**Background**

Dairies ripen hard cheese in wheels of 35 to 40 kg. Staff still move them by hand between pallets, benches and stands, and backs suffer. The work moves around the store, and the floors may not be drilled. We need a hand-guided vacuum tube lifter on a jib crane that a fork truck can carry to the next workplace.

**Goals**

- One operator grips, lifts, steers, lowers and releases a 40 kg wheel, with one hand on the control. With the control let go, the wheel hovers.
- The grip is at least twice the weight of the heaviest wheel.
- It takes and leaves wheels whose upper face is anywhere from 350 to 1,450 mm above the floor.
- It raises a full wheel at 0.5 m/s.
- It reaches 3.3 m from the column's centre over at least 240 degrees.
- The crane is rated for 70 kg, lifting gear included. Its restoring moment is at least 1.4 times the tipping moment in the worst position.
- If the power fails, the wheel stays gripped and does not fall freely.

**Constraints**

- It stands free on concrete that is not quite level, within 1.5 m by 1.5 m, under a 3.9 m ceiling.
- It weighs at most 1,100 kg. The truck's tines are up to 150 by 50 mm, at 600 mm centres.
- Supply: a 400 V three-phase socket, 16 A, five pins.
- The store is damp, with rind dust in the air, and equipment is wiped down daily. Whatever touches the cheese must be fit for food.
- People work beside it all shift: under 75 dB(A) at the operator's place.
- Volume is about 60 a year. It is a middle-priced product: cost matters, but less than reliability.

The designer's answer:

Two loads shape this machine. The tube has to lift a 40 kg wheel plus its own head, and the crane has to hold 70 kg at the end of a long arm without a single floor bolt. I start with the second, because it sets most of the mass.

**Standing up without bolts**

I let the trolley run to 3,860 mm from the slew pivot, which stands 185 mm in front of the column's axis. Straight ahead the load is then 4,045 mm from the column, and the feet are only 605 mm out. The load tips with 70 × 9.81 × 3.44 = 2.4 kN m, and rail and tie add about 0.5. Against this I set a steel deck 1,300 mm square and 50 mm thick: 1.3² × 0.05 × 7,850 = 663 kg. With the 83 kg column it restores 746 × 9.81 × 0.605 = 4.4 kN m, about 1.5 times the tipping moment before I count the blower.

A 1.5 m plate of 30 mm would do as well and weigh less, but it takes the whole floor allowance. The truck can carry the mass, so I keep the smaller footprint. Two box guides welded beneath take the tines through openings of 190 × 70 mm, and four M20 screws level the deck.

The arm could be a plain cantilever. My aluminium rail is 145 mm deep with a second moment of about 4.5 × 10⁶ mm⁴. Untied, it would sag 687 × 3,834³ / (3 × 69,000 × 4.5 × 10⁶) = 42 mm at full reach, and the load would roll outward by itself. So a tie runs from the upright to a point 3,265 mm out. Taking moments about the rail's root, it pulls 3.1 kN m / 0.445 m = 7 kN, or 45 MPa in an M16 thread. Its stretch lets the anchor down by about 6 mm. A 25 mm peg takes that pull into the rail in bearing, so the anchor doesn't depend on clamped friction. A turnbuckle sets the rail level.

The column matters to the trolley too. A 140 mm box with a 6 mm wall leans about 5 mm per metre under the full 3.4 kN m. A 100 mm box with a 5 mm wall would lean 17, and the load would pull outward with 12 N all day.

For the slew I stand a square upright between two brackets 580 mm apart. Each PTFE-lined bush sees 3.2 / 0.58 = 5.5 kN sideways, or 19 MPa on 25 × 11.5 mm, which suits slow turning by hand: such bushes take up to 140 MPa. The lower bush's flange carries the weight. Steel-backed bushes would rust in the damp, so these are backed with bronze. Open ends would let rind dust into the lining: a V-ring on each pin's collar closes one, and an O-ring in the bracket's bore the other. Spring pins, in holes drilled once both bushes are in line, hold the brackets against side load. Pads on the column's corners end the swing after 270 degrees.

**The tube and its air**

Wheel and head weigh about 46 kg, or 451 N. A 120 mm tube at 40 kPa, where I set the relief valve, pulls 452 N: nothing left over. A 140 mm tube pulls 523 N at 34 kPa and 616 N at 40, so I take that. The wheel then hangs at roughly 31 kPa once the tube's own weight is counted.

The same vacuum grips. Counting only the 200 mm dish and not its wider lip, it holds 0.0314 m² × 31 kPa = 970 N, 2.5 times a 40 kg wheel. The dish is spun stainless steel, crowned for the wheel's bulging side, with a moulded silicone lip hooked behind its flared rim. The foot turns in the head and comes off for washing when two plungers are pulled.

The tube is cut to 2,387 mm so that its own length ends the stroke, and the unpowered foot hangs about 150 mm above the floor. Its lowest coils bend, which gives the tilt without a hinge. At the top it turns on a sealed 80 × 100 mm bearing. The wheel hangs on the circlip below that bearing, and blackened steel would rust there, so this circlip and those of the trolleys' wheels are stainless.

Raising a wheel at 0.6 m/s sweeps 0.0154 × 0.6 × 3,600 = 33 m³/h at the tube's pressure. I buy a two-stage side channel blower, 3.3 kW, 87 m³/h and 50 kPa, which draws about 7 A. It sits on rubber mounts in a foam-lined plywood case. Two fans pull cooling air in through the floor, and a silicone hose takes the hot exhaust outside. A pleated filter on the column keeps rind dust out of the blower.

**One lever for four commands**

Separate valves for lifting and releasing would need two actions from the hand that also steers. Instead all the steering air passes one cone in a 36 mm throat. Let go, the cone leaves a 59 mm² gap and the wheel hovers. Pulled up, the lever shuts it. The vacuum draws the plug open with 31 kPa × 1,018 mm² = 32 N, which the crank's 40 mm and the lever's 70 mm turn into 18 N at the fingers. Pushed down, the gap grows to 140 mm² and the wheel sinks. Beyond that a preloaded spring gives a clear pressure point, and only a deliberate push lifts the cone out of its seat and releases the wheel. A knob trims the hover for wheels of 35 to 40 kg.

A check disc in the swivel drops when the blower stops and shuts the vacuum in.

**Making, running and servicing it**

Sixty a year doesn't pay for casting tools. Nearly everything is cut by laser, sawn from tube or turned, then welded or screwed together. The column and the welded parts above the deck are 304 stainless steel; the deck is galvanised mild steel. The rail is an extrusion, because its wheel channel, hollow chamber and top slot come free with the section. Wheels, valve seat and head floor are turned acetal.

The air hose hangs in loops from two small trolleys that it tows, passes over the rail's root and runs down the column in clips. The motor's supply runs through a protection switch on the column. Its undervoltage release keeps the machine off after a power cut until someone turns it on.

Deck and column go up first, then brackets and upright, rail and tie. The inner stop, hose trolleys and load trolley slide in from the rail's open end before the outer stop closes it. Each stop's screw enters a hole in the rail's web, so it can't slip. The lifter is built on the bench and hung on one M10 screw. The filter opens with four screws, and the case's lid with four latches.

**Against the brief**

- Control by one hand, with hover: to be tested. The knob must be reset when wheel weights change.
- Grip: met, 2.5 times the heaviest wheel's weight, where twice is asked.
- Pick-up height: the low end is met, since the foot reaches down to 150 mm and need only reach 350. For 1,450 mm the free tube must shorten from 2,267 to 970 mm. I expect it to reach a third of its length, but this is to be tested.
- Lifting speed: to be tested; I estimate 0.6 m/s.
- Reach and sweep: met. It reaches 3.73 m from the column even at the ends of the swing, and covers 266 degrees as seen from the column, against 3.3 m and 240 degrees.
- Stability: met, at about 1.6 by static sums against the required 1.4. The worst position is straight ahead. There the 42 kg blower, behind the column's axis, adds at least 42 × 9.81 × 0.605 = 0.25 kN m, which makes 4.65 / 2.9.
- 70 kg rating: to be tested, by a proof test of the whole crane with a swinging load.
- Power failure: to be tested. The wheel stays gripped, but with the lever let go I expect it to sink at about 0.6 m/s. There is no brake.
- Floor space: met, about 1.31 m of the permitted 1.5, with the hose that bulges past the deck.
- Height: met, 3,480 mm under a ceiling of 3,900.
- Mass: met, about 900 kg of at most 1,100.
- Tines: met. Openings of 190 × 70 mm at 600 mm centres take tines of 150 × 50.
- Supply: met. The plug is a five-pin one for 400 V and 16 A, and the motor draws about 7.
- Uneven floor: met by the levelling screws, which can raise a corner by 9 mm or lower it by 30.
- Food contact: to be tested. Silicone and stainless steel touch the cheese, but food-grade certificates are still to be collected.
- Damp, dust and daily wiping: to be tested, the slew bushes' seals and the stainless circlips with the rest.
- Noise: to be tested.
- Cost: not costed.

Two dangers remain, and both needs are missed: headroom under the hose, and a stop within reach. The hose loops hang to about 1.9 m with the trolley near the middle of the rail, and lower when it is drawn in, so people must mind them. More hose trolleys must keep them above head height wherever the load trolley stands; how many has to be worked out, and each takes 90 mm of its inward travel. And the switch on the column is the only stop, out of the operator's reach at the far end of the rail. A stop button must hang from the load trolley within reach, wired to the switch's undervoltage release; the wheel then sinks as in a power failure. How its cable travels with the hose has to be worked out together with the hose trolleys.

**Open points**

The model below doesn't have these changes yet.

- Its release waits for the hose trolleys and the stop button.

design.py (build123d, millimetres) builds the pieces and their assembly, and ends with product, the parts list, where each made piece names the folder of its shop programs. Its other words: bodies: what moves as one, the first standing still; joins: how the copies of a body hold; joints: a tree, each at 0 in the pose drawn; stops: copies that meet at the end of a range; loops: pins that close a linkage; couples: gears, screws, belts and cables; followers: pushed along until they touch; springs: their two ends; cables: drawn only; order: each copy with the way it comes from, and how far; show: about six seconds of the product at work; along: threaded on before the wire is fixed; beside: lies by the product; slings: cloth or cord fast to two bodies; carries: the load of its use; yearly: how many are made in a year; spec: the ratings, loads, sizes and flows of such a product; drives: what moves each axis; tools: tool points with their payload. Part 1 of 5:

FILE: design.py
"""Vacuum tube lifter for cheese wheels, on a relocatable jib crane."""

import math

from build123d import *


# ---------------------------------------------------------------- base
DECK_SIDE, DECK_T, DECK_CORNER, DECK_TOP = 1300, 50, 6, 165
FORK_W, FORK_H, FORK_WALL, FORK_CORNER, FORK_L, FORK_PITCH = 200, 80, 5, 10, 800, 600  # guides for a forklift's tines
FOOT_PITCH, FOOT_M = 1210, 20
FOOT_SCREW_L, FOOT_SCREW_Z, FOOT_THREAD_L, FOOT_SQUARE, FOOT_SQUARE_L = 195, 2, 172, 15, 18
FOOT_D, FOOT_H, FOOT_RIM, FOOT_TOP_D = 85, 22, 8, 36

# ---------------------------------------------------------------- column
COLUMN_W, COLUMN_CORNER, COLUMN_L = 140, 10, 3292
COLUMN_WALL = 6
CAP_W, CAP_T = 134, 3
FOOT_PLATE_W, FOOT_PLATE_T, FOOT_PLATE_CORNER, COLUMN_BOLT_PITCH, COLUMN_M = 270, 20, 5, 224, 16
GUSSET_W, GUSSET_H, GUSSET_T, GUSSET_LAND = 43, 125, 6, 6
COLUMN_Z = DECK_TOP + FOOT_PLATE_T
COLUMN_DIAGONAL = COLUMN_W / math.sqrt(2) - COLUMN_CORNER * (math.sqrt(2) - 1)
EARTH_M, EARTH_Z = 6, 420  # earth stud on the column's back

# ---------------------------------------------------------------- slew
PIVOT_OUT, BRACKET_Z = 115, 2815
BRACKET_W, BRACKET_H, BRACKET_T, BRACKET_OUT, BRACKET_NOSE, BRACKET_NOSE_W = 170, 77, 12, 120, 142, 60
BACK_T, BRACKET_CHEEK_T, BRACKET_CHEEK_HEEL = 15, 5, 28
BRACKET_M, BRACKET_BOLT_PITCH, BRACKET_BOLT_DROP = 12, 106, 49  # the bolts lie close to the column's side walls, which carry their clamping
DOWEL_D, DOWEL_L, DOWEL_WALL, DOWEL_PITCH, DOWEL_DROP = 10, 24, 2, 70, 30  # ISO 8752 spring pins take the brackets' side load; drilled once both bushes are in line
STRAP_L, STRAP_H, STRAP_T = 140, 50, 15
BUSH_BORE, BUSH_D, BUSH_L, BUSH_FLANGE, BUSH_WALL = 25, 28, 11.5, 35, 1.5  # flanged composite bush
SLEW_SEAL_D, SLEW_SEAL_H, SLEW_RING_BORE, SLEW_RING_CORD = 44, 6, 25, 1.8  # a V-ring on each pin's collar, and an O-ring in the bracket's bore beyond the bush
UPRIGHT_W, UPRIGHT_WALL, UPRIGHT_CORNER, UPRIGHT_L = 40, 4, 6, 556
PIN_SPIGOT_D, PIN_SPIGOT_L = 31.8, 60  # both pins lie in one pair of V-blocks while they are welded
PIN_COLLAR_D, PIN_COLLAR_T, PIN_JOURNAL_D, PIN_RELIEF_D, PIN_RELIEF_L, PIN_L, PIN_M = 36, 10, 24.92, 16.4, 4.5, 44, 20  # the collar has room for the V-ring and the weld
SLEW_END_PLAY = 0.5  # set with the upper bracket in its bolt holes, before it is pinned
PIN_JOURNAL_L = BUSH_WALL + BRACKET_T + 2 * SLEW_END_PLAY  # the nut clamps its washer on the journal's end
UPRIGHT_Z = BRACKET_Z + BUSH_WALL + PIN_COLLAR_T
UPPER_BRACKET_Z = UPRIGHT_Z + UPRIGHT_L + PIN_COLLAR_T + BUSH_WALL + SLEW_END_PLAY
JIB_AZIMUTH, SLEW_RANGE = 142, 270
SLEW_PAD_T, SLEW_PAD_LEG, SLEW_PAD_L = 4, 25, 60  # on the column's front corners, where the rail's flank ends the slew

# ---------------------------------------------------------------- rail and tie
RAIL_L, RAIL_H, RAIL_Z = 4000, 145, 2835
RAIL_W, RAIL_FOOT_W, RAIL_TOP_W, RAIL_FOOT_H, RAIL_FLANK = 64, 50, 36, 15, (42, 112)
RAIL_WALL, RAIL_FLANGE, RAIL_SLOT, RAIL_TRACK_H, RAIL_RIB = 4, 7, 18, 56.5, 9
TEE_W, TEE_H, TEE_LIP, TEE_SLOT = 23, 11, 5, 11  # T-slot along the top
RAIL_M, SLOT_NUT_L, SLOT_NUT_W, SLOT_NUT_T = 10, 30, 22, 10
END_CAP_T, END_CAP_M, END_CAP_SCREWS = 3, 5, [(25, 64), (17.5, 129)]
ROOT_T, TONGUE_L, TONGUE_T, TONGUE_HOLE = 6, 56, 5, 36
ROOT_SHIM_T, ROOT_SHIM_L = 2, 40  # the tongues stand so much wider than the rail; a shim of 1 to 3 fills what is left
ROOT_NUT_L, ROOT_NUT_W = 36, 40  # fills the trolley's channel, so it can't turn
ROOT_KEY_L, ROOT_KEY_T, ROOT_KEY_PLAY, ROOT_KEY_RISE = 160, 8, 0.8, 2  # between the rail's ribs; carries the side force at the slew's stops
RAIL_START = UPRIGHT_W / 2 + ROOT_T
TIE_M, TIE_ROOT, TIE_ANCHOR = 16, (62, 3352), 3265
LUG_H, LUG_T, LUG_PLAY = 50, 6, 1
TIE_PIN_M, TIE_PIN_THREAD, TIE_PIN_L, ANCHOR_PIN_L = 12, 18, 55, 35  # shoulder screws, whose nuts leave the lugs free
ANCHOR_L, ANCHOR_W, ANCHOR_T, ANCHOR_PITCH, ANCHOR_PIN_H, ANCHOR_LUG_W = 124, 48, 10, 92, 55, 54
PEG_D, PEG_IN = 25, 21  # puts the tie's pull into the rail without friction
EYE_D, EYE_W, EYE_BOLT_L, SPACER_D = 32, 17, 125, 25
TURNBUCKLE_AT, TURNBUCKLE_L, TURNBUCKLE_W, TURNBUCKLE_BOSS, TURNBUCKLE_T = 68, 170, 42, 27, 20
ROD_END_D, ROD_END_W, ROD_END_BALL_W, ROD_END_L, ROD_END_THREAD, ROD_END_NECK = 38, 15, 21, 64, 28, 22
TIE_ROD_AT, TIE_ROD_L, TIE_THREADS = 200, 2978, (100, 50)
TIE_DROP = TIE_ROOT[1] - RAIL_Z - RAIL_H - ANCHOR_PIN_H
TIE_L = math.hypot(TIE_ANCHOR - TIE_ROOT[0], TIE_DROP)
TIE_ANGLE = math.degrees(math.asin(TIE_DROP / TIE_L))
STOP_L, STOP_W, STOP_SCREW, STOP_PLATE_L, STOP_PLATE_T = 50, 40, 12, 32, 8
STOP_SCREW_L = 80  # goes through the block into a hole in the rail's web, so the stop holds without friction
BUFFER_D, BUFFER_STUD, BUFFER_M, BUFFER_NUT = 30, 20, 8, 8

# ---------------------------------------------------------------- trolleys
TROLLEY_AT, TROLLEY_TRAVEL = 1820, (550, 3860)
TROLLEY_L, TROLLEY_T, TROLLEY_TOP, TROLLEY_DROP, WHEELBASE = 156, 10, 55, 70, 100
CHEEK_H, CHEEK_T, CHEEK_DROP, CHEEK_M, CHEEK_BOLT_DROP, CHEEK_PITCH = 58, 5, 76, 8, 47, 100
HANGER_W, HANGER_PIN_DROP, HANGER_M, NOTCH_W, NOTCH_DROP = 26, 51, 10, 36, 28
WHEEL_D, WHEEL_W, WHEEL_Y, WHEEL_LIP, WHEEL_LIP_D = 48, 13.7, 6.5, 3, 22
WHEEL_BEARING = (10, 26, 8)  # 6000-2RS
AXLE_D, AXLE_L, AXLE_GROOVE_D, AXLE_GROOVE_W = 12, 40, 9.6, 1.1  # groove for a DIN 471 circlip
AXLE_H = RAIL_FLANGE + WHEEL_D / 2
CARRIER_AT = (1409, 847)
CARRIER_L, CARRIER_SKIRT, CARRIER_NECK, CARRIER_TIP, CARRIER_DROP, CARRIER_EYE_D, CARRIER_EYE_DROP = 90, 4, 40, 22, 44, 6, 33
HOOK_WIRE, HOOK_L, HOOK_W = 3, 52, 20
HOSE_D, HOSE_BORE, HOSE_WALL, HOSE_RIB, HOSE_PITCH, HOSE_DROP = 55, 45, 0.8, 1, 10, 123
SLING_W, SLING_T = 8, 1.5
CARRIER_PARKED = [TROLLEY_TRAVEL[0] - TROLLEY_L / 2 - CARRIER_L * (k + 0.5) for k in range(2)]
INNER_STOP_AT, OUTER_STOP_AT = CARRIER_PARKED[1] - CARRIER_L / 2 - BUFFER_D - STOP_L, TROLLEY_TRAVEL[1] + TROLLEY_L / 2 + BUFFER_D + STOP_L

# ---------------------------------------------------------------- top swivel
SWIVEL_Z = 2682
TUBE_BORE, TUBE_D = 140, 156
SPIGOT_L, SPIGOT_FLANGE, SPIGOT_LAND_D, SPIGOT_SEAT, SPIGOT_BELL, SPIGOT_BELL_D = 72, 12, 94, 18, 40, 124
SWIVEL_BEARING, SWIVEL_SEAL = (80, 100, 10), (90, 110, 12)
HUB_D, HUB_TOP, HUB_GAP, HUB_L, HUB_PLENUM_D, HUB_PLENUM_H, HUB_BORE, HUB_FLOOR = 124, 14, 1, 39, 90, 8, 68, 8
HUB_SHOULDER_D, HUB_SPACER_T = 86, 2
HUB_GROOVE_D, HUB_GROOVE_W, HUB_M, HUB_BOLT_R, HUB_PORT_D, HUB_PORT_R, HUB_PORTS = 76.5, 2.65, 6, 53, 15, 21, 6
CHECK_D, CHECK_T, CHECK_GUIDE_D, CHECK_GUIDE_L, CHECK_M, CHECK_THREAD, HUB_LID_T = 60, 3, 8, 12, 6, 11, 5
STUB_WALL, STUB_L, ELBOW_OFFSET, ELBOW_RISE, ELBOW_L = 1.5, 50, 34, 30, 72
TENON_W, TENON_PLAY = 16, 0.4
HUB_LID_TOP = HUB_TOP + HUB_LID_T
HANGER_L = RAIL_Z - HANGER_PIN_DROP - SWIVEL_Z - HUB_LID_TOP

# ---------------------------------------------------------------- lift tube
TILT_Z, TILT, TILT_RANGE, HANDLE_AZIMUTH, KNEE_R = 1320, 38, 90, 212, 240
LIFT_UP, LIFT_DOWN = 600, 900
TUBE_STOCK_L, TUBE_WALL, TUBE_PITCH, CUFF_L, CUFF_WALL, CUFF_COIL = 2500, 1.5, 19, 60, 3, 8
BAND_W, BAND_T, BAND_AT, BUCKLE_H, SLEEVE_T = 12, 0.8, (12, 34), 3.8, 2
WORM_H, WORM_L, WORM_FLATS = 11, 16, 7  # housing and screw of a DIN 3017 hose clip
COVER_T, COVER_D, COVER_HEM = 1, 196, 16
LOOSE_PITCH, CLOSE_PITCH, BAG_PITCH, BAG_DEPTH = (48, 22), (21, 12), (26, 44), 9  # the cover's folds: loose above, ever closer below, shallow in the bend
BUNCHES, BUNCH, FOLD_MARGIN = 15, 3, 14
TOP_BAND_W, BOTTOM_HEM, COVER_BAND_T, STRETCH = 28, 10, 1.5, 0.6  # rubber is stretched so much onto its seat
KNEE_TANGENT = KNEE_R * math.tan(math.radians(TILT / 2))
KNEE_L = KNEE_R * math.radians(TILT)
TUBE_L = SWIVEL_Z - SPIGOT_L - TILT_Z - KNEE_TANGENT
TUBE_FREE_L = math.ceil(TUBE_L + KNEE_L + LIFT_DOWN) + 2 * CUFF_L  # cut to end the stroke, so that the unpowered foot hangs 150 above the floor
TUBE_FOLD = TUBE_PITCH / 2 * math.sqrt(((TUBE_FREE_L - 2 * CUFF_L) / (TUBE_L + KNEE_L)) ** 2 - 1)  # so deep that the wall, pulled flat, has the free length

# ---------------------------------------------------------------- control head; z = 0 at the cover's hem, +x toward the handle
CAN_TOP, CAN_L, CAN_WALL, PORT_Z, PORT_IN = 62, 112, 2, -24, 62
CAN_FLANGE_T, PILOT_D, PILOT_H, PILOT_PLAY = 5, 94, 3, 0.4
FLOOR_H, FLOOR_RECESS_D, FLOOR_RECESS, FLOOR_WEB, FLOOR_PORT_D, FLOOR_SEAT_D, FLOOR_SEAT_H = 38, 88, 11, 4, 40, 50, 4.5
FLOOR_M, FLOOR_BOLT_R, FLOOR_SCREW_ANGLES = 5, 61, (45, 135, 225, 325)  # one is out of step, so the floor fits one way only
CORD, GLAND_W, FLOOR_RING_D, FLOOR_GLAND_DEPTH, NECK_RING_D = 2.5, 3.4, 100, 1.9, 95  # O-ring grooves
BALANCE_D, BALANCE_T, BALANCE_BLEED, BALANCE_R, BALANCE_M, BALANCE_SCREW_L, BALANCE_SCREW_OUT = 84, 2, 16, 33, 4, 35, 5
BALANCE_SPRING = dict(wire=0.6, outer=6.6, active_coils=9, free_length=24)
HOVER_M, HOVER_L, HOVER_ANGLE, KNOB_D, KNOB_H = 6, 45, -62, 25, 12
PLUNGER_M, PLUNGER_PIN, PLUNGER_THREAD, PLUNGER_UP = 10, 5, 17, 9
PAD_L, PAD_T, PAD_SCREWS, ARM_M = 72, 6, (-14, 36), 6
ARM_H, ARM_T, ARM_BACK = 24, 6, 25
BOX_AT, BOX_W, BOX_L, BOX_WALL, BOX_CORNER, BOX_Z, BOX_BACK_T, BOX_FRONT_T = 225, 100, 76, 2, 4, -12, 3, 4
HANDLE_D, HANDLE_WALL, HANDLE_L, HANDLE_W = 14, 1.5, 120, 132
LEVER_OUT, LEVER_RISE, LEVER_SHAFT_D, LEVER_SHAFT_L, LEVER_D, LEVER_L, LEVER_W, LEVER_R = 13, 36.5, 12, 126, 10, 64, 108, 15
LEVER_SLOPE = 8  # leaves 31 for the fingers between lever and handle bar, and 27 with the lever pulled up
EAR_W, EAR_T, EAR_PLAY, PIVOT_D, PIVOT_L, PIVOT_M = 18, 5, 0.5, 5, 6, 4
LINK_D, LINK_GAP = 52, 4
CAN_BOTTOM = CAN_TOP - CAN_L
FLOOR_Z = CAN_BOTTOM - CAN_FLANGE_T - FLOOR_H
SOCKET_H = FLOOR_H - FLOOR_RECESS - FLOOR_WEB
SEAT_RING_H = FLOOR_H - FLOOR_RECESS + FLOOR_SEAT_H
BALANCE_SPRING_L = BALANCE_SCREW_L - BALANCE_SCREW_OUT - FLOOR_WEB - FLOOR_SEAT_H - BALANCE_T
BOX_FRONT = BOX_AT + BOX_L + BOX_FRONT_T
BOX_TOP = BOX_Z + BOX_W / 2
ARM_Y, EAR_H, EAR_GAP = TUBE_BORE / 2 + PAD_T, (BOX_W + EAR_W) / 2 - LEVER_RISE, LEVER_SHAFT_L + 2 * EAR_PLAY

# ---------------------------------------------------------------- control valve
# All the air that steers the load passes one cone. A wheel of 35 to 40 kg hangs at about 31 kPa, and hovers on 65 to 50 mm2.
#   let go: the vacuum draws the plug open with 30 N, until the bell crank rests on the trim pin; 59 mm2 as drawn, 6 more or less for each half turn of the knob
#   pulled up with 18 N: shut; the wheel rises at 0.6 m/s
#   pushed down with 5 to 15 N: the trim spring gives; 140 mm2 and 1 m/s down at most, where the washer meets the seat
#   pushed on through that pressure point, with 40 N and more: the cone leaves the seat, 5 kPa are left, and the foot comes off
VALVE_SHUT, VALVE_LOWER, VALVE_RELEASE = 3, 6, 5  # the plug's strokes: from rest to shut, from rest to the pressure point, and beyond it
CHAMBER_D, CHAMBER_WALL = 55, 2
SEAT_FLANGE_D, SEAT_FLANGE_T, SEAT_D, SEAT_CUP_D, SEAT_CUP, SEAT_GUIDE_D, SEAT_GUIDE, SEAT_BORE, SEAT_THROAT = 74, 5, 50, 40, 24, 10, 18, 36, 12
SEAT_M, SEAT_BOLT_R, SEAT_PORT_D, SEAT_PORT_R, SEAT_PORTS = 4, 32, 10.5, 12.5, 6
PLUG_D, PLUG_T, CONE_D, CONE_TIP_D, CONE_L, STEM_D, PLUG_M, PLUG_SCREW_L = 40, 3, 35.7, 33.3, 9.5, 9.9, 5, 50
ROD_D, ROD_STOP_D, ROD_NECK_D, ROD_COLLAR_D, ROD_COLLAR_T, ROD_END_T, ROD_PLAY = 8, 11, 6, 22, 5, 3, 0.2
VALVE_SPRING = dict(wire=1.6, outer=15, active_coils=7, free_length=36)
CRANK_T, CRANK_PLAY, CRANK_HUB_D, CRANK_END_D, CRANK_ARM_W, CRANK_SWING = 5, 1, 20, 8, (13, 5), 11.5
CRANK_NOSE, CRANK_TAIL = (8, -40), (-64, -11)  # from the lever's shaft: forward and up
TRIM_M, TRIM_PITCH, TRIM_L, TRIM_BORE, TRIM_GUIDE, TRIM_BOSS_D, TRIM_BOSS_H, TRIM_SPIGOT_D = 16, 1.5, 27, 11, 8, 25, 6, 20
TRIM_PIN_M, TRIM_PIN_L, TRIM_PIN_THREAD, TRIM_PIN_PLAY, TRIM_FOOT_D, TRIM_FOOT_T = 6, 67, 10, 0.2, 10, 2.5
TRIM_SPRING = dict(wire=1.2, outer=10.5, active_coils=18, free_length=68)
SEAT_L = SEAT_CUP + SEAT_GUIDE + SEAT_THROAT
PLUG_AT, STEM_AT = -SEAT_L - VALVE_SHUT, VALVE_LOWER - SEAT_CUP  # of the plug's face and of its stem's end, from the seat's outer face
GROOVE_AT, GROOVE_W = LEVER_OUT + CRANK_NOSE[0] - SEAT_FLANGE_T, CRANK_END_D + ROD_PLAY
TRIM_AT = BOX_FRONT + LEVER_OUT + CRANK_TAIL[0]
TRIM_KNOB_Z, TRIM_PIN_Z = TRIM_L - BOX_WALL / 2, LEVER_RISE + CRANK_TAIL[1] + CRANK_END_D / 2 - BOX_W / 2  # from the box's top
TRIM_SPRING_L = TRIM_KNOB_Z + KNOB_H - TRIM_GUIDE - TRIM_PIN_Z - TRIM_FOOT_T

# ---------------------------------------------------------------- suction foot
NECK_D, NECK_BORE, NECK_L, NECK_PLAY, NECK_GROOVE_D, NECK_GROOVE_W = 104, 88, 26, 0.2, 95, 5.3
NECK_SEAL_D, NECK_SEAL_L, NECK_GLAND_AT = 99, 8.5, 2  # the O-ring sits on a step, and so passes clear of the plungers' holes
DISH_D, DISH_T, DISH_FLAT_D, DISH_CROWN_R, DISH_EDGE_R, DISH_H, DISH_HOLE, DISH_FLARE = 200, 2, 112, 300, 4, 21, 40, 6  # the crown suits a wheel's bulging side
LIP_D, LIP_DROP, LIP_GRIP, LIP_WALL, LIP_T = 240, 12, 6, 2.5, 2
NECK_Z = FLOOR_Z + SOCKET_H - 0.5 - NECK_L

# ---------------------------------------------------------------- filter and switch
FILTER_X, FILTER_Z, FILTER_D, FILTER_L, FILTER_WALL = 200, 743, 120, 200, 2
SHELF_D, SHELF_T, SHELF_R, SHELF_DROP, SHELF_M, SHELF_PITCH, SHELF_BOLT_DROP = 126, 5, 6, 60, 6, 90, 38
FILTER_LID_D, FILTER_LID_T, FILTER_RING_T, FILTER_M, FILTER_BOLT_R, FILTER_STUB_IN = 148, 3, 6, 5, 67, 14
FILTER_GASKET_T, FILTER_GASKET_W, FILTER_SQUEEZE = 3, 8, 0.2  # the can's edge presses into it when the lid meets the ring
ELEMENT_D, ELEMENT_L, ELEMENT_CAP, ELEMENT_PLEATS = 92, 160, 14, 24
CLIP_W, CLIP_T, CLIP_M, CLIP_Y, CLIP_TAB, CLIP_Z = 15, 1.5, 6, 25, 42, (1450, 1950, 2450)  # riser clips
TOP_CLIP_Z = 2900  # on the column's far side; it keeps the hose out of the rail's way at the end of the slew
SWITCH_Z, SWITCH_Y, SWITCH_W, SWITCH_H, SWITCH_D, SWITCH_BASE_D, SWITCH_WALL = 1490, 20, 76, 146, 80, 56, 3
SWITCH_M, SWITCH_PITCH, SWITCH_KNOB_D, SWITCH_KNOB_H, SWITCH_GLAND_PITCH, SWITCH_BLANK_D, SWITCH_BLANK_H = 5, 112, 52, 22, 32, 30, 9
GLAND_M, GLAND_H, GLAND_AF, CABLE_D = 20, 27, 25, 11
CABLE_TIE_AT, CABLE_TIE_W, CABLE_TIE_T, CABLE_TIE_HEAD = 795, 4.8, 1.3, (5.6, 7.9, 8)

# ---------------------------------------------------------------- blower case
CASE_X, CASE_Y, CASE_L, CASE_W, CASE_H = 15, 367, 960, 470, 610
PLY, ANGLE_W, ANGLE_T, LID_ANGLE_W, LID_PLAY = 9, 30, 2, 40, 0.5
RIVET_D, RIVET_HOLE, RIVET_IN, POST_ROWS, POST_STAGGER, RIVET_PITCH = 4.8, 4.9, 20, (85, 205, 345, 475), 12, 220
CORNER_W, CORNER_RIVET, BRACE_W, BRACE_H, BRACE_Y, BRACE_PITCH, FITTING_T = 60, 47, 64, 56, 530, 34, 2
LATCH_X, LATCH_RIVETS, LATCH_PIVOT, LATCH_HOOK, LATCH_W, LATCH_OUT, BAIL_WIRE = 292, (500, 514), 545, 592, 20, 8, 3
GRIP_Y, GRIP_W, GRIP_H, GRIP_RIVETS = 405, 190, 78, (168, 56)
VENT_HOLE, VENT_RIM, LOUVRE_PITCH, PORT_PITCH, PORT_ROWS = 32, 8, 8, 147, (487, 275, 197)
CASE_GLANDS, INLET_GLAND = [(0, 118), (0, 78)], (-160, 440)
CASE_FEET, MOUNT_D, MOUNT_STUD, MOUNT_M = (850, 230), 40, 23, 8
FLOOR_VENT_HOLE, FLOOR_VENT_AT, FLOOR_VENT_PITCH = 100, -80, 130  # cooling air comes in under the motor's cowl
EXHAUST_PORT = (165, 425)  # the blower's hot air is piped out of the far end
FAN_W, FAN_T, FAN_FLANGE, FAN_BORE, FAN_HUB, FAN_PITCH, FAN_M, FAN_AT, GUARD_WIRE, FAN_CABLE_D = 120, 38, 5, 115, 64, 105, 4, (65, 505), 1.6, 6  # 120 mm fans blow it out of the far end
BULKHEAD_FLANGE_D, BULKHEAD_FLANGE_T, BULKHEAD_BARB, BULKHEAD_BORE, BULKHEAD_M, BULKHEAD_BOLT_R = 80, 6, 36, 39, 5, 33
FOAM_T, FOAM_SIDE, FOAM_SIDE_Y, FOAM_LID = 20, (820, 420), 270, (880, 390)  # acoustic lining
WALL_Y, JOGGLE = ANGLE_T + PLY, ANGLE_W + ANGLE_T + 0.5
WALL_H = CASE_H - 2 * WALL_Y

# ---------------------------------------------------------------- blower
BLOWER_X, BLOWER_AXIS_H, BLOWER_D, BLOWER_W, BLOWER_CHANNEL_R, BLOWER_CHANNEL_D, BLOWER_STAGE = 330, 205, 380, 140, 150, 56, 34
MOTOR_D, MOTOR_L, MOTOR_FINS, MOTOR_COWL_L, MOTOR_SHAFT_D, MOTOR_ROTOR_D, IMPELLER_BLADES = 176, 290, 20, 60, 28, 90, 24
SILENCER_D, SILENCER_L, SILENCER_Y, SILENCER_H, SILENCER_BORE = 90, 330, 65, 60, 50
SCREEN_T, SCREEN_HOLE_D, SCREEN_PITCH = 2, 9, 10  # finger screens in both ports
BLOWER_FOOT, BLOWER_FOOT_T, BLOWER_BOLTS, BLOWER_FOOT_X = (220, 300), 8, (170, 260), -175
ADAPTER_D, ADAPTER_FLANGE_T, ADAPTER_BODY_D, ADAPTER_BODY_L, ADAPTER_M, ADAPTER_BOLT_R, OUTLET_BODY_L = 88, 8, 60, 50, 6, 37, 20
RELIEF_M, RELIEF_AT, RELIEF_D, RELIEF_H = 20, 29, 34, 60
JUNCTION_AT, JUNCTION_W, JUNCTION_H, JUNCTION_RIVETS, EARTH_LEAD = (-260, 60), 100, 56, 124, (-260, -110)

# ---------------------------------------------------------------- standard fasteners
# They are of class A2-70; a screw that has no lock nut is set with thread locker.
# Tightening: pivot nuts 50 N m, the nuts of the tie's two pins 35, bracket bolts 30, rail stops 16.
PITCH = {4: 0.7, 5: 0.8, 6: 1, 8: 1.25, 10: 1.5, 12: 1.75, 16: 2, 20: 2.5}
CLEAR = {4: 4.5, 5: 5.5, 6: 6.6, 8: 9, 10: 11, 12: 13.5, 16: 17.5}
CAP_HEAD = {4: (7, 3), 5: (8.5, 4), 6: (10, 5), 8: (13, 6), 10: (16, 8), 16: (24, 14)}  # ISO 4762: head, key
BUTTON_HEAD = {5: (9.5, 2.75, 3), 6: (10.5, 3.3, 4), 8: (14, 4.4, 5), 10: (17.5, 5.5, 6)}  # ISO 7380: head, height, key
SHOULDER_HEAD = {5: (9, 4), 8: (13, 5.5), 16: (24, 11)}  # ISO 7379: head, height
FLATS = {4: 7, 5: 8, 6: 10, 8: 13, 10: 16, 12: 18, 16: 24, 20: 30}
HEX_HEAD = {10: 6.4, 12: 7.5}  # ISO 4017
NUT_H = {4: 3.2, 6: 5.2, 8: 6.8, 10: 8.4, 12: 10.8, 20: 18}  # ISO 4032
THIN_NUT_H = {6: 3, 16: 8, 20: 10}  # ISO 4035
WASHER = {8: (8.4, 16, 1.6), 12: (13, 24, 2.5), 16: (17, 30, 3), 20: (21, 37, 3)}  # ISO 7089

BASED = (Align.CENTER, Align.CENTER, Align.MIN)
UP, DOWN = (0, 0, 1), (0, 0, -1)


# ---------------------------------------------------------------- patterns, holes and sections
def grid(x, y):
    """The corners of a rectangle about the origin."""
    return [(i * x / 2, j * y / 2) for i in (-1, 1) for j in (-1, 1)]


def polar(r, angle):
    return (r * math.cos(math.radians(angle)), r * math.sin(math.radians(angle)))


def ring(r, count, start=0):
    return [polar(r, start + 360 * k / count) for k in range(count)]


def row(length, pitch):
    """Places about the middle of a length, as near the pitch as it allows."""
    gaps = max(round(length / pitch), 1)
    return [length * (k / gaps - 0.5) for k in range(gaps + 1)]


def radial(angle, r, z):
    """A point on a round wall, and the way in from it."""
    return (*polar(r, angle), z), (*polar(-1, angle), 0)


def drilled(at, along, d, depth):
    """A hole through a wall of that depth."""
    return dict(at=at, along=along, d=d, depth=depth)


def reamed(at, along, d, depth):
    return dict(at=at, along=along, d=round(d - 0.3 if d < 13 else d - 0.5, 2), depth=depth, ream=d)


def tapped(at, along, m, depth, thread=None, pitch=None):
    """A thread through a wall, or of that length in a blind hole."""
    return dict(at=at, along=along, d=round(m - (pitch or PITCH[m]), 2), depth=depth, tap=m, thread=thread, pitch=pitch or PITCH[m])


def drill(holes):
    """Takes the holes out of the part in hand."""
    tools = []
    for h in holes:
        plane, d = Plane(h["at"], z_dir=h["along"]), h.get("ream") or h.get("tap") or h["d"]
        if h.get("thread"):
            point = h["depth"] + h["d"] / 2 / math.tan(math.radians(59))
            side = [(0, 0), (d / 2, 0), (d / 2, h["thread"]), (h["d"] / 2, h["thread"]), (h["d"] / 2, h["depth"]), (0, point)]
            tools.append(plane * Solid.revolve(Face(Wire.make_polygon([(r, 0, z) for r, z in side])), 360, Axis.Z))
        else:
            tools.append(Solid.make_cylinder(d / 2, h["depth"], plane))
    add(tools, mode=Mode.SUBTRACT)


def half_section(outside, inside=None):
    """The section of a round piece from its contours, each a list of (diameter, z) in one direction."""
    inside = inside or [(0, outside[0][1]), (0, outside[-1][1])]
    with BuildSketch(Plane.XZ) as sketch:
        with BuildLine():
            Polyline(*[(d / 2, z) for d, z in outside + inside[::-1]], close=True)
        make_face()
    return sketch.sketch


def outline(*corners):
    """A flat shape through its corners."""
    with BuildSketch() as sketch:
        with BuildLine():
            Polyline(*corners, close=True)
        make_face()
    return sketch.sketch


def mirrored(half):
    """The corners of a symmetric outline from those of its right half."""
    return half + [(-x, y) for x, y in half[::-1]]


def strip(a, b):
    """The face between two rings; between circles on one axis it is a cone."""
    if a.geom_type == b.geom_type == GeomType.CIRCLE and (b.arc_center - a.arc_center).length > 0 and a.normal() == b.normal():
        return Shell.make_loft([Wire([a]), Wire([b])], ruled=True).face()
    return Face.make_surface_from_curves(a, b)


def skin(rings):
    """The thin wall that is stretched through a closed run of rings: down its outside and back up its inside."""
    wall = Solid(Shell([strip(a, b) for a, b in zip(rings, rings[1:] + rings[:1])]))
    return wall if wall.volume > 0 else Solid(wall.wrapped.Complemented())


def spot(frame, x=0, y=0, z=0):
    return [round(v, 3) for v in (frame * Pos(x, y, z)).position]


def way(frame, x=0, y=0, z=0):
    return [round(v, 6) for v in ((frame * Pos(x, y, z)).position - frame.position).normalized()]


def facing(at, direction):
    """A place whose z axis points that way."""
    return Plane(at, z_dir=direction).location


def stood(y):
    """Stands a flat piece up in the xz plane, with its underside at y and its thickness toward -y."""
    return Pos(0, y, 0) * Rot(90, 0, 0)


def across(x):
    """Stands a flat piece up in the yz plane, with its underside at x and its thickness toward +x."""
    return Plane.YZ.offset(x).location


# ---------------------------------------------------------------- frames
JIB = Pos(-COLUMN_W / 2 - PIVOT_OUT, 0, 0) * Rot(0, 0, JIB_AZIMUTH)
TRACK = JIB * Pos(0, 0, RAIL_Z)
TIE = JIB * Pos(TIE_ROOT[0], 0, TIE_ROOT[1]) * Rot(0, TIE_ANGLE, 0)
ANCHOR = TRACK * Pos(TIE_ANCHOR, 0, RAIL_H)
BRACKETS = [Pos(-COLUMN_W / 2, 0, BRACKET_Z), Pos(-COLUMN_W / 2, 0, UPPER_BRACKET_Z) * Rot(180, 0, 0)]
TROLLEY = TRACK * Pos(TROLLEY_AT, 0, 0)
CARRIERS = [TRACK * Pos(s, 0, 0) for s in CARRIER_AT]
SWIVEL = JIB * Pos(TROLLEY_AT, 0, SWIVEL_Z)
KNEE = JIB * Pos(TROLLEY_AT, 0, TILT_Z) * Rot(0, 0, HANDLE_AZIMUTH - JIB_AZIMUTH)
HEAD = KNEE * Rot(0, TILT, 0) * Pos(0, 0, -KNEE_TANGENT - CAN_TOP)
FLOOR = HEAD * Pos(0, 0, FLOOR_Z)
VALVE = HEAD * Pos(0, 0, PORT_Z) * across(BOX_FRONT + SEAT_FLANGE_T)
LEVER = HEAD * Pos(BOX_FRONT + LEVER_OUT, 0, BOX_Z + LEVER_RISE)
TRIM = HEAD * Pos(TRIM_AT, 0, BOX_TOP)
FOOT = HEAD * Pos(0, 0, NECK_Z)
FILTER = Pos(FILTER_X, 0, FILTER_Z)
SWITCH = Plane((-COLUMN_W / 2, SWITCH_Y, SWITCH_Z), x_dir=(0, -1, 0), z_dir=(-1, 0, 0)).location
CASE = Pos(CASE_X, CASE_Y, DECK_TOP + MOUNT_D - ANGLE_T)
SIDES = [(CASE_L / 2, CASE_W / 2), (CASE_W / 2, CASE_L / 2)] * 2  # half the width of each wall, and its distance from the middle
EDGES = [CASE * Rot(0, 0, 90 * k) * Pos(0, -out, 0) for k, (half, out) in enumerate(SIDES)]
WALLS = [edge * stood(ANGLE_T) for edge in EDGES]  # x along the panel, y up, z out of its face; the last is the hose's end
BLOWER = CASE * Pos(BLOWER_X, 0, WALL_Y + MOUNT_D)
ADAPTER, OUTLET = [BLOWER * Pos(-SILENCER_L, side * SILENCER_Y, SILENCER_H) * Rot(0, -90, 0) for side in (-1, 1)]
HOSE_PORT = (PORT_PITCH, PORT_ROWS[0])
BULKHEAD, EXHAUST = WALLS[3] * Pos(*HOSE_PORT, -PLY), WALLS[1] * Pos(*EXHAUST_PORT, -PLY)
JUNCTION = CASE * Pos(*JUNCTION_AT, WALL_Y)


# ================================================================ base and column
FEET = grid(FOOT_PITCH, FOOT_PITCH)
COLUMN_BOLTS = grid(COLUMN_BOLT_PITCH, COLUMN_BOLT_PITCH)
DECK_HOLES = [
    *[tapped((x, y, DECK_T), DOWN, FOOT_M, DECK_T) for x, y in FEET],
    *[tapped((x, y, DECK_T), DOWN, COLUMN_M, 42, thread=36) for x, y in COLUMN_BOLTS],
    *[tapped((CASE_X + x, CASE_Y + y, DECK_T), DOWN, MOUNT_M, 30, thread=26) for x, y in grid(*CASE_FEET)],
]


def make_deck():
    with BuildPart() as deck:
        with BuildSketch():
            RectangleRounded(DECK_SIDE, DECK_SIDE, DECK_CORNER)
        extrude(amount=DECK_T)
        drill(DECK_HOLES)
    return deck.part


def box_tube(w, h, wall, corner, length):
    """A hollow section along z."""
    with BuildPart() as tube:
        with BuildSketch():
            RectangleRounded(w, h, corner)
            RectangleRounded(w - 2 * wall, h - 2 * wall, corner - wall, mode=Mode.SUBTRACT)
        extrude(amount=length)
    return tube.part


def annulus(d, bore, length):
    """A ring or round tube along z."""
    with BuildPart() as part:
        with BuildSketch():
            Circle(d / 2)
            Circle(bore / 2, mode=Mode.SUBTRACT)
        extrude(amount=length)
    return part.part


def make_fork_guide():
    return box_tube(FORK_W, FORK_H, FORK_WALL, FORK_CORNER, FORK_L)


def make_foot_screw():
    with BuildPart() as screw:
        Cylinder(FOOT_M / 2, FOOT_SCREW_L, align=BASED)
        with BuildSketch(Plane.XY.offset(FOOT_SCREW_L)):
            Rectangle(2 * FOOT_M, 2 * FOOT_M)
            Rectangle(FOOT_SQUARE, FOOT_SQUARE, mode=Mode.SUBTRACT)
        extrude(amount=-FOOT_SQUARE_L, mode=Mode.SUBTRACT)  # square for the spanner
    return screw.part


FOOT_DISC = [(FOOT_TOP_D, FOOT_H), (FOOT_D, FOOT_RIM), (FOOT_D, 1), (FOOT_D - 2, 0)]


def make_foot_disc():
    with BuildPart() as disc:
        revolve(half_section(FOOT_DISC), Axis.Z)
        drill([tapped((0, 0, FOOT_H), DOWN, FOOT_M, FOOT_H)])
    return disc.part


BRACKET_BOLTS = [frame * Pos(0, side * BRACKET_BOLT_PITCH / 2, -BRACKET_BOLT_DROP) for frame in BRACKETS for side in (-1, 1)]
DOWELS = [frame * Pos(0, side * DOWEL_PITCH / 2, -DOWEL_DROP) for frame in BRACKETS for side in (-1, 1)]
COLUMN_HOLES = [
    *[drilled((side * COLUMN_W / 2, bolt.position.Y, bolt.position.Z - COLUMN_Z), (-side, 0, 0), CLEAR[BRACKET_M], COLUMN_WALL) for side in (-1, 1) for bolt in BRACKET_BOLTS],
    *[drilled((-COLUMN_W / 2, dowel.position.Y, dowel.position.Z - COLUMN_Z), (1, 0, 0), DOWEL_D, COLUMN_WALL) for dowel in DOWELS],
    *[tapped((-COLUMN_W / 2, SWITCH_Y, SWITCH_Z + side * SWITCH_PITCH / 2 - COLUMN_Z), (1, 0, 0), SWITCH_M, COLUMN_WALL) for side in (-1, 1)],
    *[tapped((COLUMN_W / 2, side * SHELF_PITCH / 2, FILTER_Z - SHELF_BOLT_DROP - COLUMN_Z), (-1, 0, 0), SHELF_M, COLUMN_WALL) for side in (-1, 1)],
    *[tapped((COLUMN_W / 2, CLIP_Y - CLIP_TAB, z - COLUMN_Z), (-1, 0, 0), CLIP_M, COLUMN_WALL) for z in CLIP_Z],
    tapped((0, COLUMN_W / 2, TOP_CLIP_Z - COLUMN_Z), (0, -1, 0), CLIP_M, COLUMN_WALL),
    tapped((COLUMN_W / 2, 0, EARTH_Z - COLUMN_Z), (-1, 0, 0), EARTH_M, COLUMN_WALL),
]


def make_column():
    with BuildPart() as column:
        add(box_tube(COLUMN_W, COLUMN_W, COLUMN_WALL, COLUMN_CORNER, COLUMN_L))
        drill(COLUMN_HOLES)
    return column.part


def make_column_cap():
    with BuildPart() as cap:
        with BuildSketch():
            RectangleRounded(CAP_W, CAP_W, COLUMN_CORNER - (COLUMN_W - CAP_W) / 2)
        extrude(amount=CAP_T)
    return cap.part


FOOT_PLATE_HOLES = [drilled((x, y, FOOT_PLATE_T), DOWN, CLEAR[COLUMN_M], FOOT_PLATE_T) for x, y in COLUMN_BOLTS]


def make_foot_plate():
    with BuildPart() as plate:
        with BuildSketch():
            RectangleRounded(FOOT_PLATE_W, FOOT_PLATE_W, FOOT_PLATE_CORNER)
        extrude(amount=FOOT_PLATE_T)
        drill(FOOT_PLATE_HOLES)
    return plate.part


def make_gusset():
    with BuildPart() as gusset:
        extrude(outline((0, 0), (GUSSET_W, 0), (GUSSET_W, GUSSET_LAND), (GUSSET_LAND, GUSSET_H), (0, GUSSET_H)), GUSSET_T, dir=UP)
    return gusset.part


# ================================================================ slew
BRACKET_HOLES = [reamed((-PIVOT_OUT, 0, BRACKET_T), DOWN, BUSH_D, BRACKET_T)]


def make_bracket_plate():
    half = [(0, BRACKET_W / 2), (-BRACKET_OUT, BRACKET_W / 2), (-BRACKET_NOSE, BRACKET_NOSE_W / 2)]
    with BuildPart() as plate:
        extrude(outline(*half, *[(x, -y) for x, y in half[::-1]]), BRACKET_T, dir=UP)
        drill(BRACKET_HOLES)
    return plate.part


BACK_HOLES = [drilled((side * DOWEL_PITCH / 2, -DOWEL_DROP, 0), UP, DOWEL_D, BACK_T) for side in (-1, 1)]


def make_bracket_back():
    with BuildPart() as back:
        with BuildSketch():
            with Locations((0, -(BRACKET_H + BRACKET_T) / 2)):
                Rectangle(BRACKET_W, BRACKET_H - BRACKET_T)
            with Locations((0, -BRACKET_BOLT_DROP)), GridLocations(BRACKET_BOLT_PITCH, 0, 2, 1):
                Circle(CLEAR[BRACKET_M] / 2, mode=Mode.SUBTRACT)
        extrude(amount=BACK_T)
        drill(BACK_HOLES)
    return back.part


def make_bracket_cheek():
    with BuildPart() as cheek:
        extrude(outline((0, 0), (-BRACKET_OUT, 0), (-BRACKET_OUT, -BRACKET_T), (-BRACKET_CHEEK_HEEL, -BRACKET_H), (0, -BRACKET_H)), BRACKET_CHEEK_T, dir=UP)
    return cheek.part


STRAP_HOLES = [tapped((side * BRACKET_BOLT_PITCH / 2, 0, STRAP_T), DOWN, BRACKET_M, STRAP_T) for side in (-1, 1)]


def make_bracket_strap():
    with BuildPart() as strap:
        with BuildSketch():
            RectangleRounded(STRAP_L, STRAP_H, 3)
        extrude(amount=STRAP_T)
        drill(STRAP_HOLES)
    return strap.part


UPRIGHT_HOLES = [drilled((-UPRIGHT_W / 2, 0, UPRIGHT_L / 2), (1, 0, 0), 4, UPRIGHT_WALL)]  # vent for welding


def make_upright():
    with BuildPart() as upright:
        add(box_tube(UPRIGHT_W, UPRIGHT_W, UPRIGHT_WALL, UPRIGHT_CORNER, UPRIGHT_L))
        drill(UPRIGHT_HOLES)
    return upright.part


PIN_THREAD_AT = PIN_JOURNAL_L + PIN_RELIEF_L
PIN_STEM = [(PIN_M - 4, PIN_L), (PIN_M, PIN_L - 2), (PIN_M, PIN_THREAD_AT), (PIN_RELIEF_D, PIN_THREAD_AT), (PIN_RELIEF_D, PIN_JOURNAL_L),
            (PIN_JOURNAL_D - 1, PIN_JOURNAL_L), (PIN_JOURNAL_D, PIN_JOURNAL_L - 0.5), (PIN_JOURNAL_D, 0), (PIN_COLLAR_D, 0)]
PIN_ROOT = [(PIN_COLLAR_D, -PIN_COLLAR_T), (PIN_SPIGOT_D, -PIN_COLLAR_T), (PIN_SPIGOT_D, 1 - PIN_COLLAR_T - PIN_SPIGOT_L), (PIN_SPIGOT_D - 2, -PIN_COLLAR_T - PIN_SPIGOT_L)]


def make_pivot_pin():
    with BuildPart() as pin:
        revolve(half_section(PIN_STEM + PIN_ROOT), Axis.Z)
    return pin.part


# ================================================================ rail and tie
RAIL_OUTSIDE = [(RAIL_FOOT_W / 2, 0), (RAIL_FOOT_W / 2, RAIL_FOOT_H), (RAIL_W / 2, RAIL_FLANK[0]), (RAIL_W / 2, RAIL_FLANK[1]), (RAIL_TOP_W / 2, RAIL_H)]
RAIL_INNER, TEE_FLOOR, RAIL_WEB = RAIL_W / 2 - RAIL_WALL, RAIL_H - TEE_LIP - TEE_H, RAIL_TRACK_H + RAIL_WALL
RAIL_SECTION = mirrored([
    (RAIL_INNER, RAIL_TRACK_H), (RAIL_INNER, RAIL_FLANK[0]), (RAIL_FOOT_W / 2 - RAIL_WALL, RAIL_FOOT_H), (RAIL_FOOT_W / 2 - RAIL_WALL, RAIL_FLANGE),
    (RAIL_SLOT / 2, RAIL_FLANGE), (RAIL_SLOT / 2, 0), *RAIL_OUTSIDE,
    (TEE_SLOT / 2, RAIL_H), (TEE_SLOT / 2, RAIL_H - TEE_LIP), (TEE_W / 2, RAIL_H - TEE_LIP), (TEE_W / 2, TEE_FLOOR),
])
RAIL_CHAMBER = mirrored([
    (RAIL_INNER - RAIL_RIB, RAIL_WEB), (RAIL_INNER - RAIL_RIB, RAIL_WEB + RAIL_RIB), (RAIL_INNER, RAIL_WEB + 1.5 * RAIL_RIB),
    (RAIL_INNER, RAIL_FLANK[1] - 1), (RAIL_INNER - 6, TEE_FLOOR - RAIL_WALL - 1),
])
CAP_SCREWS = [(side * y, z) for y, z in END_CAP_SCREWS for side in (-1, 1)]
RAIL_HOLES = [
    *[tapped((RAIL_L, y, z), (-1, 0, 0), END_CAP_M, 18, thread=15) for y, z in CAP_SCREWS],
    drilled((TIE_ANCHOR - RAIL_START, 0, RAIL_H), DOWN, PEG_D + 0.5, PEG_IN),
    *[drilled((x - RAIL_START, 0, RAIL_TRACK_H), UP, CLEAR[RAIL_M], RAIL_WALL) for x in (INNER_STOP_AT + STOP_SCREW, OUTER_STOP_AT - STOP_SCREW)],
]


def make_rail():
    with BuildPart() as rail:
        with BuildSketch(Plane.YZ):
            add(outline(*RAIL_SECTION))
            add(outline(*RAIL_CHAMBER), mode=Mode.SUBTRACT)
        extrude(amount=RAIL_L, dir=(1, 0, 0))
        drill(RAIL_HOLES)
    return rail.part


def make_end_cap():
    with BuildPart() as cap:
        with BuildSketch() as flat:
            add(outline(*mirrored(RAIL_OUTSIDE)))
            fillet(flat.vertices(), 2)
            with Locations(*CAP_SCREWS):
                Circle(CLEAR[END_CAP_M] / 2, mode=Mode.SUBTRACT)
        extrude(amount=END_CAP_T, dir=UP)
    return cap.part


def make_root_plate():
    with BuildPart() as plate:
        with BuildSketch():
            Rectangle(RAIL_FOOT_W, RAIL_H + ROOT_SHIM_T, align=(Align.CENTER, Align.MIN))
        extrude(amount=ROOT_T)
    return plate.part


def make_root_key():
    """Welded along its upper face, where the rail is hollow; the bead's ends are dressed flush with its sides."""
    with BuildPart() as key:
        with BuildSketch() as flat:
            Rectangle(ROOT_KEY_L, 2 * (RAIL_INNER - RAIL_RIB - ROOT_KEY_PLAY), align=(Align.MIN, Align.CENTER))
            chamfer(flat.vertices().group_by(Axis.X)[-1], 4)
        extrude(amount=ROOT_KEY_T)
    return key.part


def make_tongue():
    with BuildPart() as tongue:
        with BuildSketch() as flat:
            Rectangle(TONGUE_L, UPRIGHT_W, align=(Align.MIN, Align.CENTER))
            fillet(flat.vertices().group_by(Axis.X)[-1], 5)
            with Locations((TONGUE_HOLE, 0)):
                Circle(CLEAR[RAIL_M] / 2, mode=Mode.SUBTRACT)
        extrude(amount=TONGUE_T)
    return tongue.part


def make_root_shim():
    """Is pushed in along the rail, round the screw at its origin."""
    with BuildPart() as shim:
        with BuildSketch():
            RectangleRounded(ROOT_SHIM_L, RAIL_TOP_W, 2)
            Circle(CLEAR[RAIL_M] / 2, mode=Mode.SUBTRACT)
            Rectangle(ROOT_SHIM_L, CLEAR[RAIL_M], align=(Align.MAX, Align.CENTER), mode=Mode.SUBTRACT)
        extrude(amount=ROOT_SHIM_T)
    return shim.part


SLOT_NUT_HOLES = [tapped((0, 0, SLOT_NUT_T), DOWN, RAIL_M, SLOT_NUT_T)]


def plate_nut(length, width):
    with BuildPart() as nut:
        with BuildSketch():
            RectangleRounded(length, width, 2)
        extrude(amount=SLOT_NUT_T)
        drill(SLOT_NUT_HOLES)
    return nut.part


def make_slot_nut():
    return plate_nut(SLOT_NUT_L, SLOT_NUT_W)


def make_root_nut():
    return plate_nut(ROOT_NUT_L, ROOT_NUT_W)


TIE_PIN_HOLE = TIE_M + 0.5


def make_tie_lug():
    with BuildPart() as lug:
        with BuildSketch():
            Circle(LUG_H / 2)
            Rectangle(TIE_ROOT[0] + UPRIGHT_W / 2 - UPRIGHT_CORNER, LUG_H, align=(Align.MAX, Align.CENTER))
            Circle(TIE_PIN_HOLE / 2, mode=Mode.SUBTRACT)
        extrude(amount=LUG_T)
    return lug.part


SPACER_L = (UPRIGHT_W - EYE_W - LUG_PLAY) / 2
TIE_SPACER = [(SPACER_D - 1, SPACER_L), (SPACER_D, SPACER_L - 0.5), (SPACER_D, 0)]


def make_tie_spacer():
    with BuildPart() as spacer:
        revolve(half_section(TIE_SPACER), Axis.Z)
        drill([drilled((0, 0, 0), UP, TIE_PIN_HOLE, SPACER_L)])
    return spacer.part


def make_tie_rod():
    with BuildPart() as rod:
        with BuildSketch(Plane.YZ):
            Circle(TIE_M / 2)
        extrude(amount=TIE_ROD_L)
    return rod.part


def make_anchor_plate():
    with BuildPart() as plate:
        with BuildSketch():
            RectangleRounded(ANCHOR_L, ANCHOR_W, 4)
            with GridLocations(ANCHOR_PITCH, 0, 2, 1):
                Circle(CLEAR[RAIL_M] / 2, mode=Mode.SUBTRACT)
            Circle((PEG_D + 0.3) / 2, mode=Mode.SUBTRACT)
        extrude(amount=ANCHOR_T)
    return plate.part


def make_anchor_peg():
    with BuildPart() as peg:
        Cylinder(PEG_D / 2, PEG_IN + ANCHOR_T, align=BASED)
    return peg.part

def make_anchor_lug():
    with BuildPart() as lug:
        with BuildSketch():
            Circle(ANCHOR_LUG_W / 2)
            Rectangle(ANCHOR_LUG_W, ANCHOR_PIN_H - ANCHOR_T, align=(Align.CENTER, Align.MAX))
            Circle(TIE_PIN_HOLE / 2, mode=Mode.SUBTRACT)
        extrude(amount=LUG_T)
    return lug.part


STOP_HOLES = [tapped((STOP_SCREW, 0, 0), UP, RAIL_M, STOP_W), tapped((STOP_L, 0, STOP_W / 2), (-1, 0, 0), BUFFER_M, 26, thread=22.5)]


def make_stop_block():
    with BuildPart() as block:
        Box(STOP_L, STOP_W, STOP_W, align=(Align.MIN, Align.CENTER, Align.MIN))
        drill(STOP_HOLES)
    return block.part


def make_stop_plate():
    with BuildPart() as plate:
        with BuildSketch():
            RectangleRounded(STOP_PLATE_L, STOP_W, 4)
            Circle(CLEAR[RAIL_M] / 2, mode=Mode.SUBTRACT)
        extrude(amount=STOP_PLATE_T)
    return plate.part


# ================================================================ trolleys
TROLLEY_HOLES = [
    *[reamed((side * WHEELBASE / 2, AXLE_H, TROLLEY_T), DOWN, AXLE_D, TROLLEY_T) for side in (-1, 1)],
    *[drilled((side * CHEEK_PITCH / 2, -CHEEK_BOLT_DROP, TROLLEY_T), DOWN, CLEAR[CHEEK_M], TROLLEY_T) for side in (-1, 1)],
]


def make_trolley_plate():
    with BuildPart() as plate:
        with BuildSketch() as flat:
            add(outline(*mirrored([(NOTCH_W / 2, -NOTCH_DROP), (NOTCH_W / 2, -TROLLEY_DROP), (TROLLEY_L / 2, -TROLLEY_DROP), (TROLLEY_L / 2, TROLLEY_TOP)])))
            fillet(flat.vertices(), 5)
        extrude(amount=TROLLEY_T, dir=UP)
        drill(TROLLEY_HOLES)
    return plate.part


def make_trolley_cheek():
    with BuildPart() as cheek:
        with BuildSketch():
            with Locations((0, CHEEK_H / 2 - CHEEK_DROP)):
                RectangleRounded(TROLLEY_L, CHEEK_H, 2)
            with Locations((0, -CHEEK_BOLT_DROP)), GridLocations(CHEEK_PITCH, 0, 2, 1):
                Circle(CLEAR[CHEEK_M] / 2, mode=Mode.SUBTRACT)
            with Locations((0, -HANGER_PIN_DROP)):
                Circle(CLEAR[HANGER_M] / 2, mode=Mode.SUBTRACT)
        extrude(amount=CHEEK_T)
    return cheek.part


AXLE_SHOULDER = WHEEL_Y + WHEEL_LIP
AXLE_GROOVE_AT = AXLE_SHOULDER + WHEEL_BEARING[2]
AXLE_SEAT_D, AXLE_PRESS_D = WHEEL_BEARING[0] + 0.01, AXLE_D + 0.04
AXLE_END = [(AXLE_SEAT_D - 0.6, AXLE_L / 2), (AXLE_SEAT_D, AXLE_L / 2 - 0.3), (AXLE_SEAT_D, AXLE_GROOVE_AT + AXLE_GROOVE_W), (AXLE_GROOVE_D, AXLE_GROOVE_AT + AXLE_GROOVE_W),
            (AXLE_GROOVE_D, AXLE_GROOVE_AT), (AXLE_SEAT_D, AXLE_GROOVE_AT), (AXLE_SEAT_D, AXLE_SHOULDER), (AXLE_PRESS_D - 0.6, AXLE_SHOULDER), (AXLE_PRESS_D, AXLE_SHOULDER - 0.6)]


def make_axle():
    """Its middle is knurled, and pressed into the plate."""
    with BuildPart() as axle:
        revolve(half_section(AXLE_END + [(d, -z) for d, z in AXLE_END[::-1]]), Axis.Z)
    return axle.part


WHEEL_SEAT_D = WHEEL_BEARING[1] - 0.09
WHEEL_TREAD = [(WHEEL_D - 1, WHEEL_W), (WHEEL_D, WHEEL_W - 0.5), (WHEEL_D, 0.5), (WHEEL_D - 1, 0)]
WHEEL_BORE = [(WHEEL_SEAT_D + 1, WHEEL_W), (WHEEL_SEAT_D, WHEEL_W - 0.5), (WHEEL_SEAT_D, WHEEL_LIP), (WHEEL_LIP_D, WHEEL_LIP), (WHEEL_LIP_D, 0)]


def make_wheel():
    """Its lip lies between the bearing and the plate, so it can creep neither way."""
    with BuildPart() as wheel:
        revolve(half_section(WHEEL_TREAD, WHEEL_BORE), Axis.Z)
    return wheel.part


CARRIER_HOLES = [reamed((0, AXLE_H, TROLLEY_T), DOWN, AXLE_D, TROLLEY_T), drilled((0, -CARRIER_EYE_DROP, TROLLEY_T), DOWN, CARRIER_EYE_D, TROLLEY_T)]


def make_hose_carrier():
    with BuildPart() as carrier:
        with BuildSketch() as flat:
            add(outline(*mirrored([(CARRIER_TIP / 2, -CARRIER_DROP), (CARRIER_NECK / 2, -CARRIER_SKIRT), (CARRIER_L / 2, -CARRIER_SKIRT), (CARRIER_L / 2, TROLLEY_TOP)])))
            fillet(flat.vertices(), 5)
        extrude(amount=TROLLEY_T, dir=UP)
        drill(CARRIER_HOLES)
    return carrier.part


# ================================================================ top swivel
SPIGOT_OUTSIDE = [(TUBE_D - 2, 0), (TUBE_D, -1), (TUBE_D, -SPIGOT_FLANGE), (TUBE_BORE, -SPIGOT_FLANGE), (TUBE_BORE, 3 - SPIGOT_L), (TUBE_BORE - 3, -SPIGOT_L)]
SEAL_DEPTH = SWIVEL_SEAL[2] + 0.5
SPIGOT_SEAL_BORE = [(SWIVEL_SEAL[1] + 1, 0), (SWIVEL_SEAL[1], -1), (SWIVEL_SEAL[1], -SEAL_DEPTH), (SPIGOT_LAND_D, -SEAL_DEPTH)]
SPIGOT_BEARING_BORE = [(SPIGOT_LAND_D, -SPIGOT_SEAT), (SWIVEL_BEARING[1] - 0.02, -SPIGOT_SEAT), (SWIVEL_BEARING[1] - 0.02, 10 - SPIGOT_BELL), (SPIGOT_BELL_D, -SPIGOT_BELL), (SPIGOT_BELL_D, -SPIGOT_L)]


def make_tube_spigot():
    with BuildPart() as spigot:
        revolve(half_section(SPIGOT_OUTSIDE, SPIGOT_SEAL_BORE + SPIGOT_BEARING_BORE), Axis.Z)
    return spigot.part


SWIVEL_BEARING_AT = SPIGOT_SEAT + SWIVEL_BEARING[2]
HUB_GROOVE_AT = SWIVEL_BEARING_AT + HUB_SPACER_T
HUB_OUTSIDE = [(HUB_D, HUB_TOP), (HUB_D, HUB_GAP), (SWIVEL_SEAL[0], HUB_GAP), (SWIVEL_SEAL[0], 4 - SPIGOT_SEAT), (HUB_SHOULDER_D, -SPIGOT_SEAT), (SWIVEL_BEARING[0], -SPIGOT_SEAT),
               (SWIVEL_BEARING[0], -HUB_GROOVE_AT), (HUB_GROOVE_D, -HUB_GROOVE_AT), (HUB_GROOVE_D, -HUB_GROOVE_AT - HUB_GROOVE_W), (SWIVEL_BEARING[0], -HUB_GROOVE_AT - HUB_GROOVE_W),
               (SWIVEL_BEARING[0], 1 - HUB_L), (SWIVEL_BEARING[0] - 2, -HUB_L)]
HUB_INSIDE = [(HUB_PLENUM_D, HUB_TOP), (HUB_PLENUM_D, HUB_TOP - HUB_PLENUM_H), (HUB_BORE, HUB_TOP - HUB_PLENUM_H), (HUB_BORE, HUB_FLOOR - HUB_L)]
HUB_BOLTS = ring(HUB_BOLT_R, 4, 45)
HUB_HOLES = [
    *[tapped((x, y, HUB_TOP), DOWN, HUB_M, HUB_TOP - HUB_GAP) for x, y in HUB_BOLTS],
    *[drilled((x, y, -HUB_L), UP, HUB_PORT_D, HUB_FLOOR) for x, y in ring(HUB_PORT_R, HUB_PORTS)],
    tapped((0, 0, -HUB_L), UP, CHECK_M, HUB_FLOOR),
]


def make_swivel_hub():
    with BuildPart() as hub:
        revolve(half_section(HUB_OUTSIDE, HUB_INSIDE + [(0, HUB_FLOOR - HUB_L), (0, -HUB_L)]), Axis.Z)
        drill(HUB_HOLES)
    return hub.part


def make_check_disc():
    """Lies on the hub's ports and lifts with the flow; without the blower it shuts, so the wheel stays gripped and sinks as the control valve lets air in."""
    return annulus(CHECK_D, CHECK_GUIDE_D + 0.3, CHECK_T)


def flange(d, bore, thickness, bolts, m, bore_at=(0, 0)):
    """A round plate with a bore and bolt holes."""
    with BuildPart() as plate:
        with BuildSketch():
            Circle(d / 2)
            with Locations(bore_at):
                Circle(bore / 2, mode=Mode.SUBTRACT)
            with Locations(*bolts):
                Circle(CLEAR[m] / 2, mode=Mode.SUBTRACT)
        extrude(amount=thickness)
    return plate.part


def make_bearing_spacer():
    """Keeps the circlip's lugs off the outer ring."""
    return annulus(HUB_SHOULDER_D, SWIVEL_BEARING[0] + 0.3, HUB_SPACER_T)


STUB_BORE = HOSE_BORE - 2 * STUB_WALL
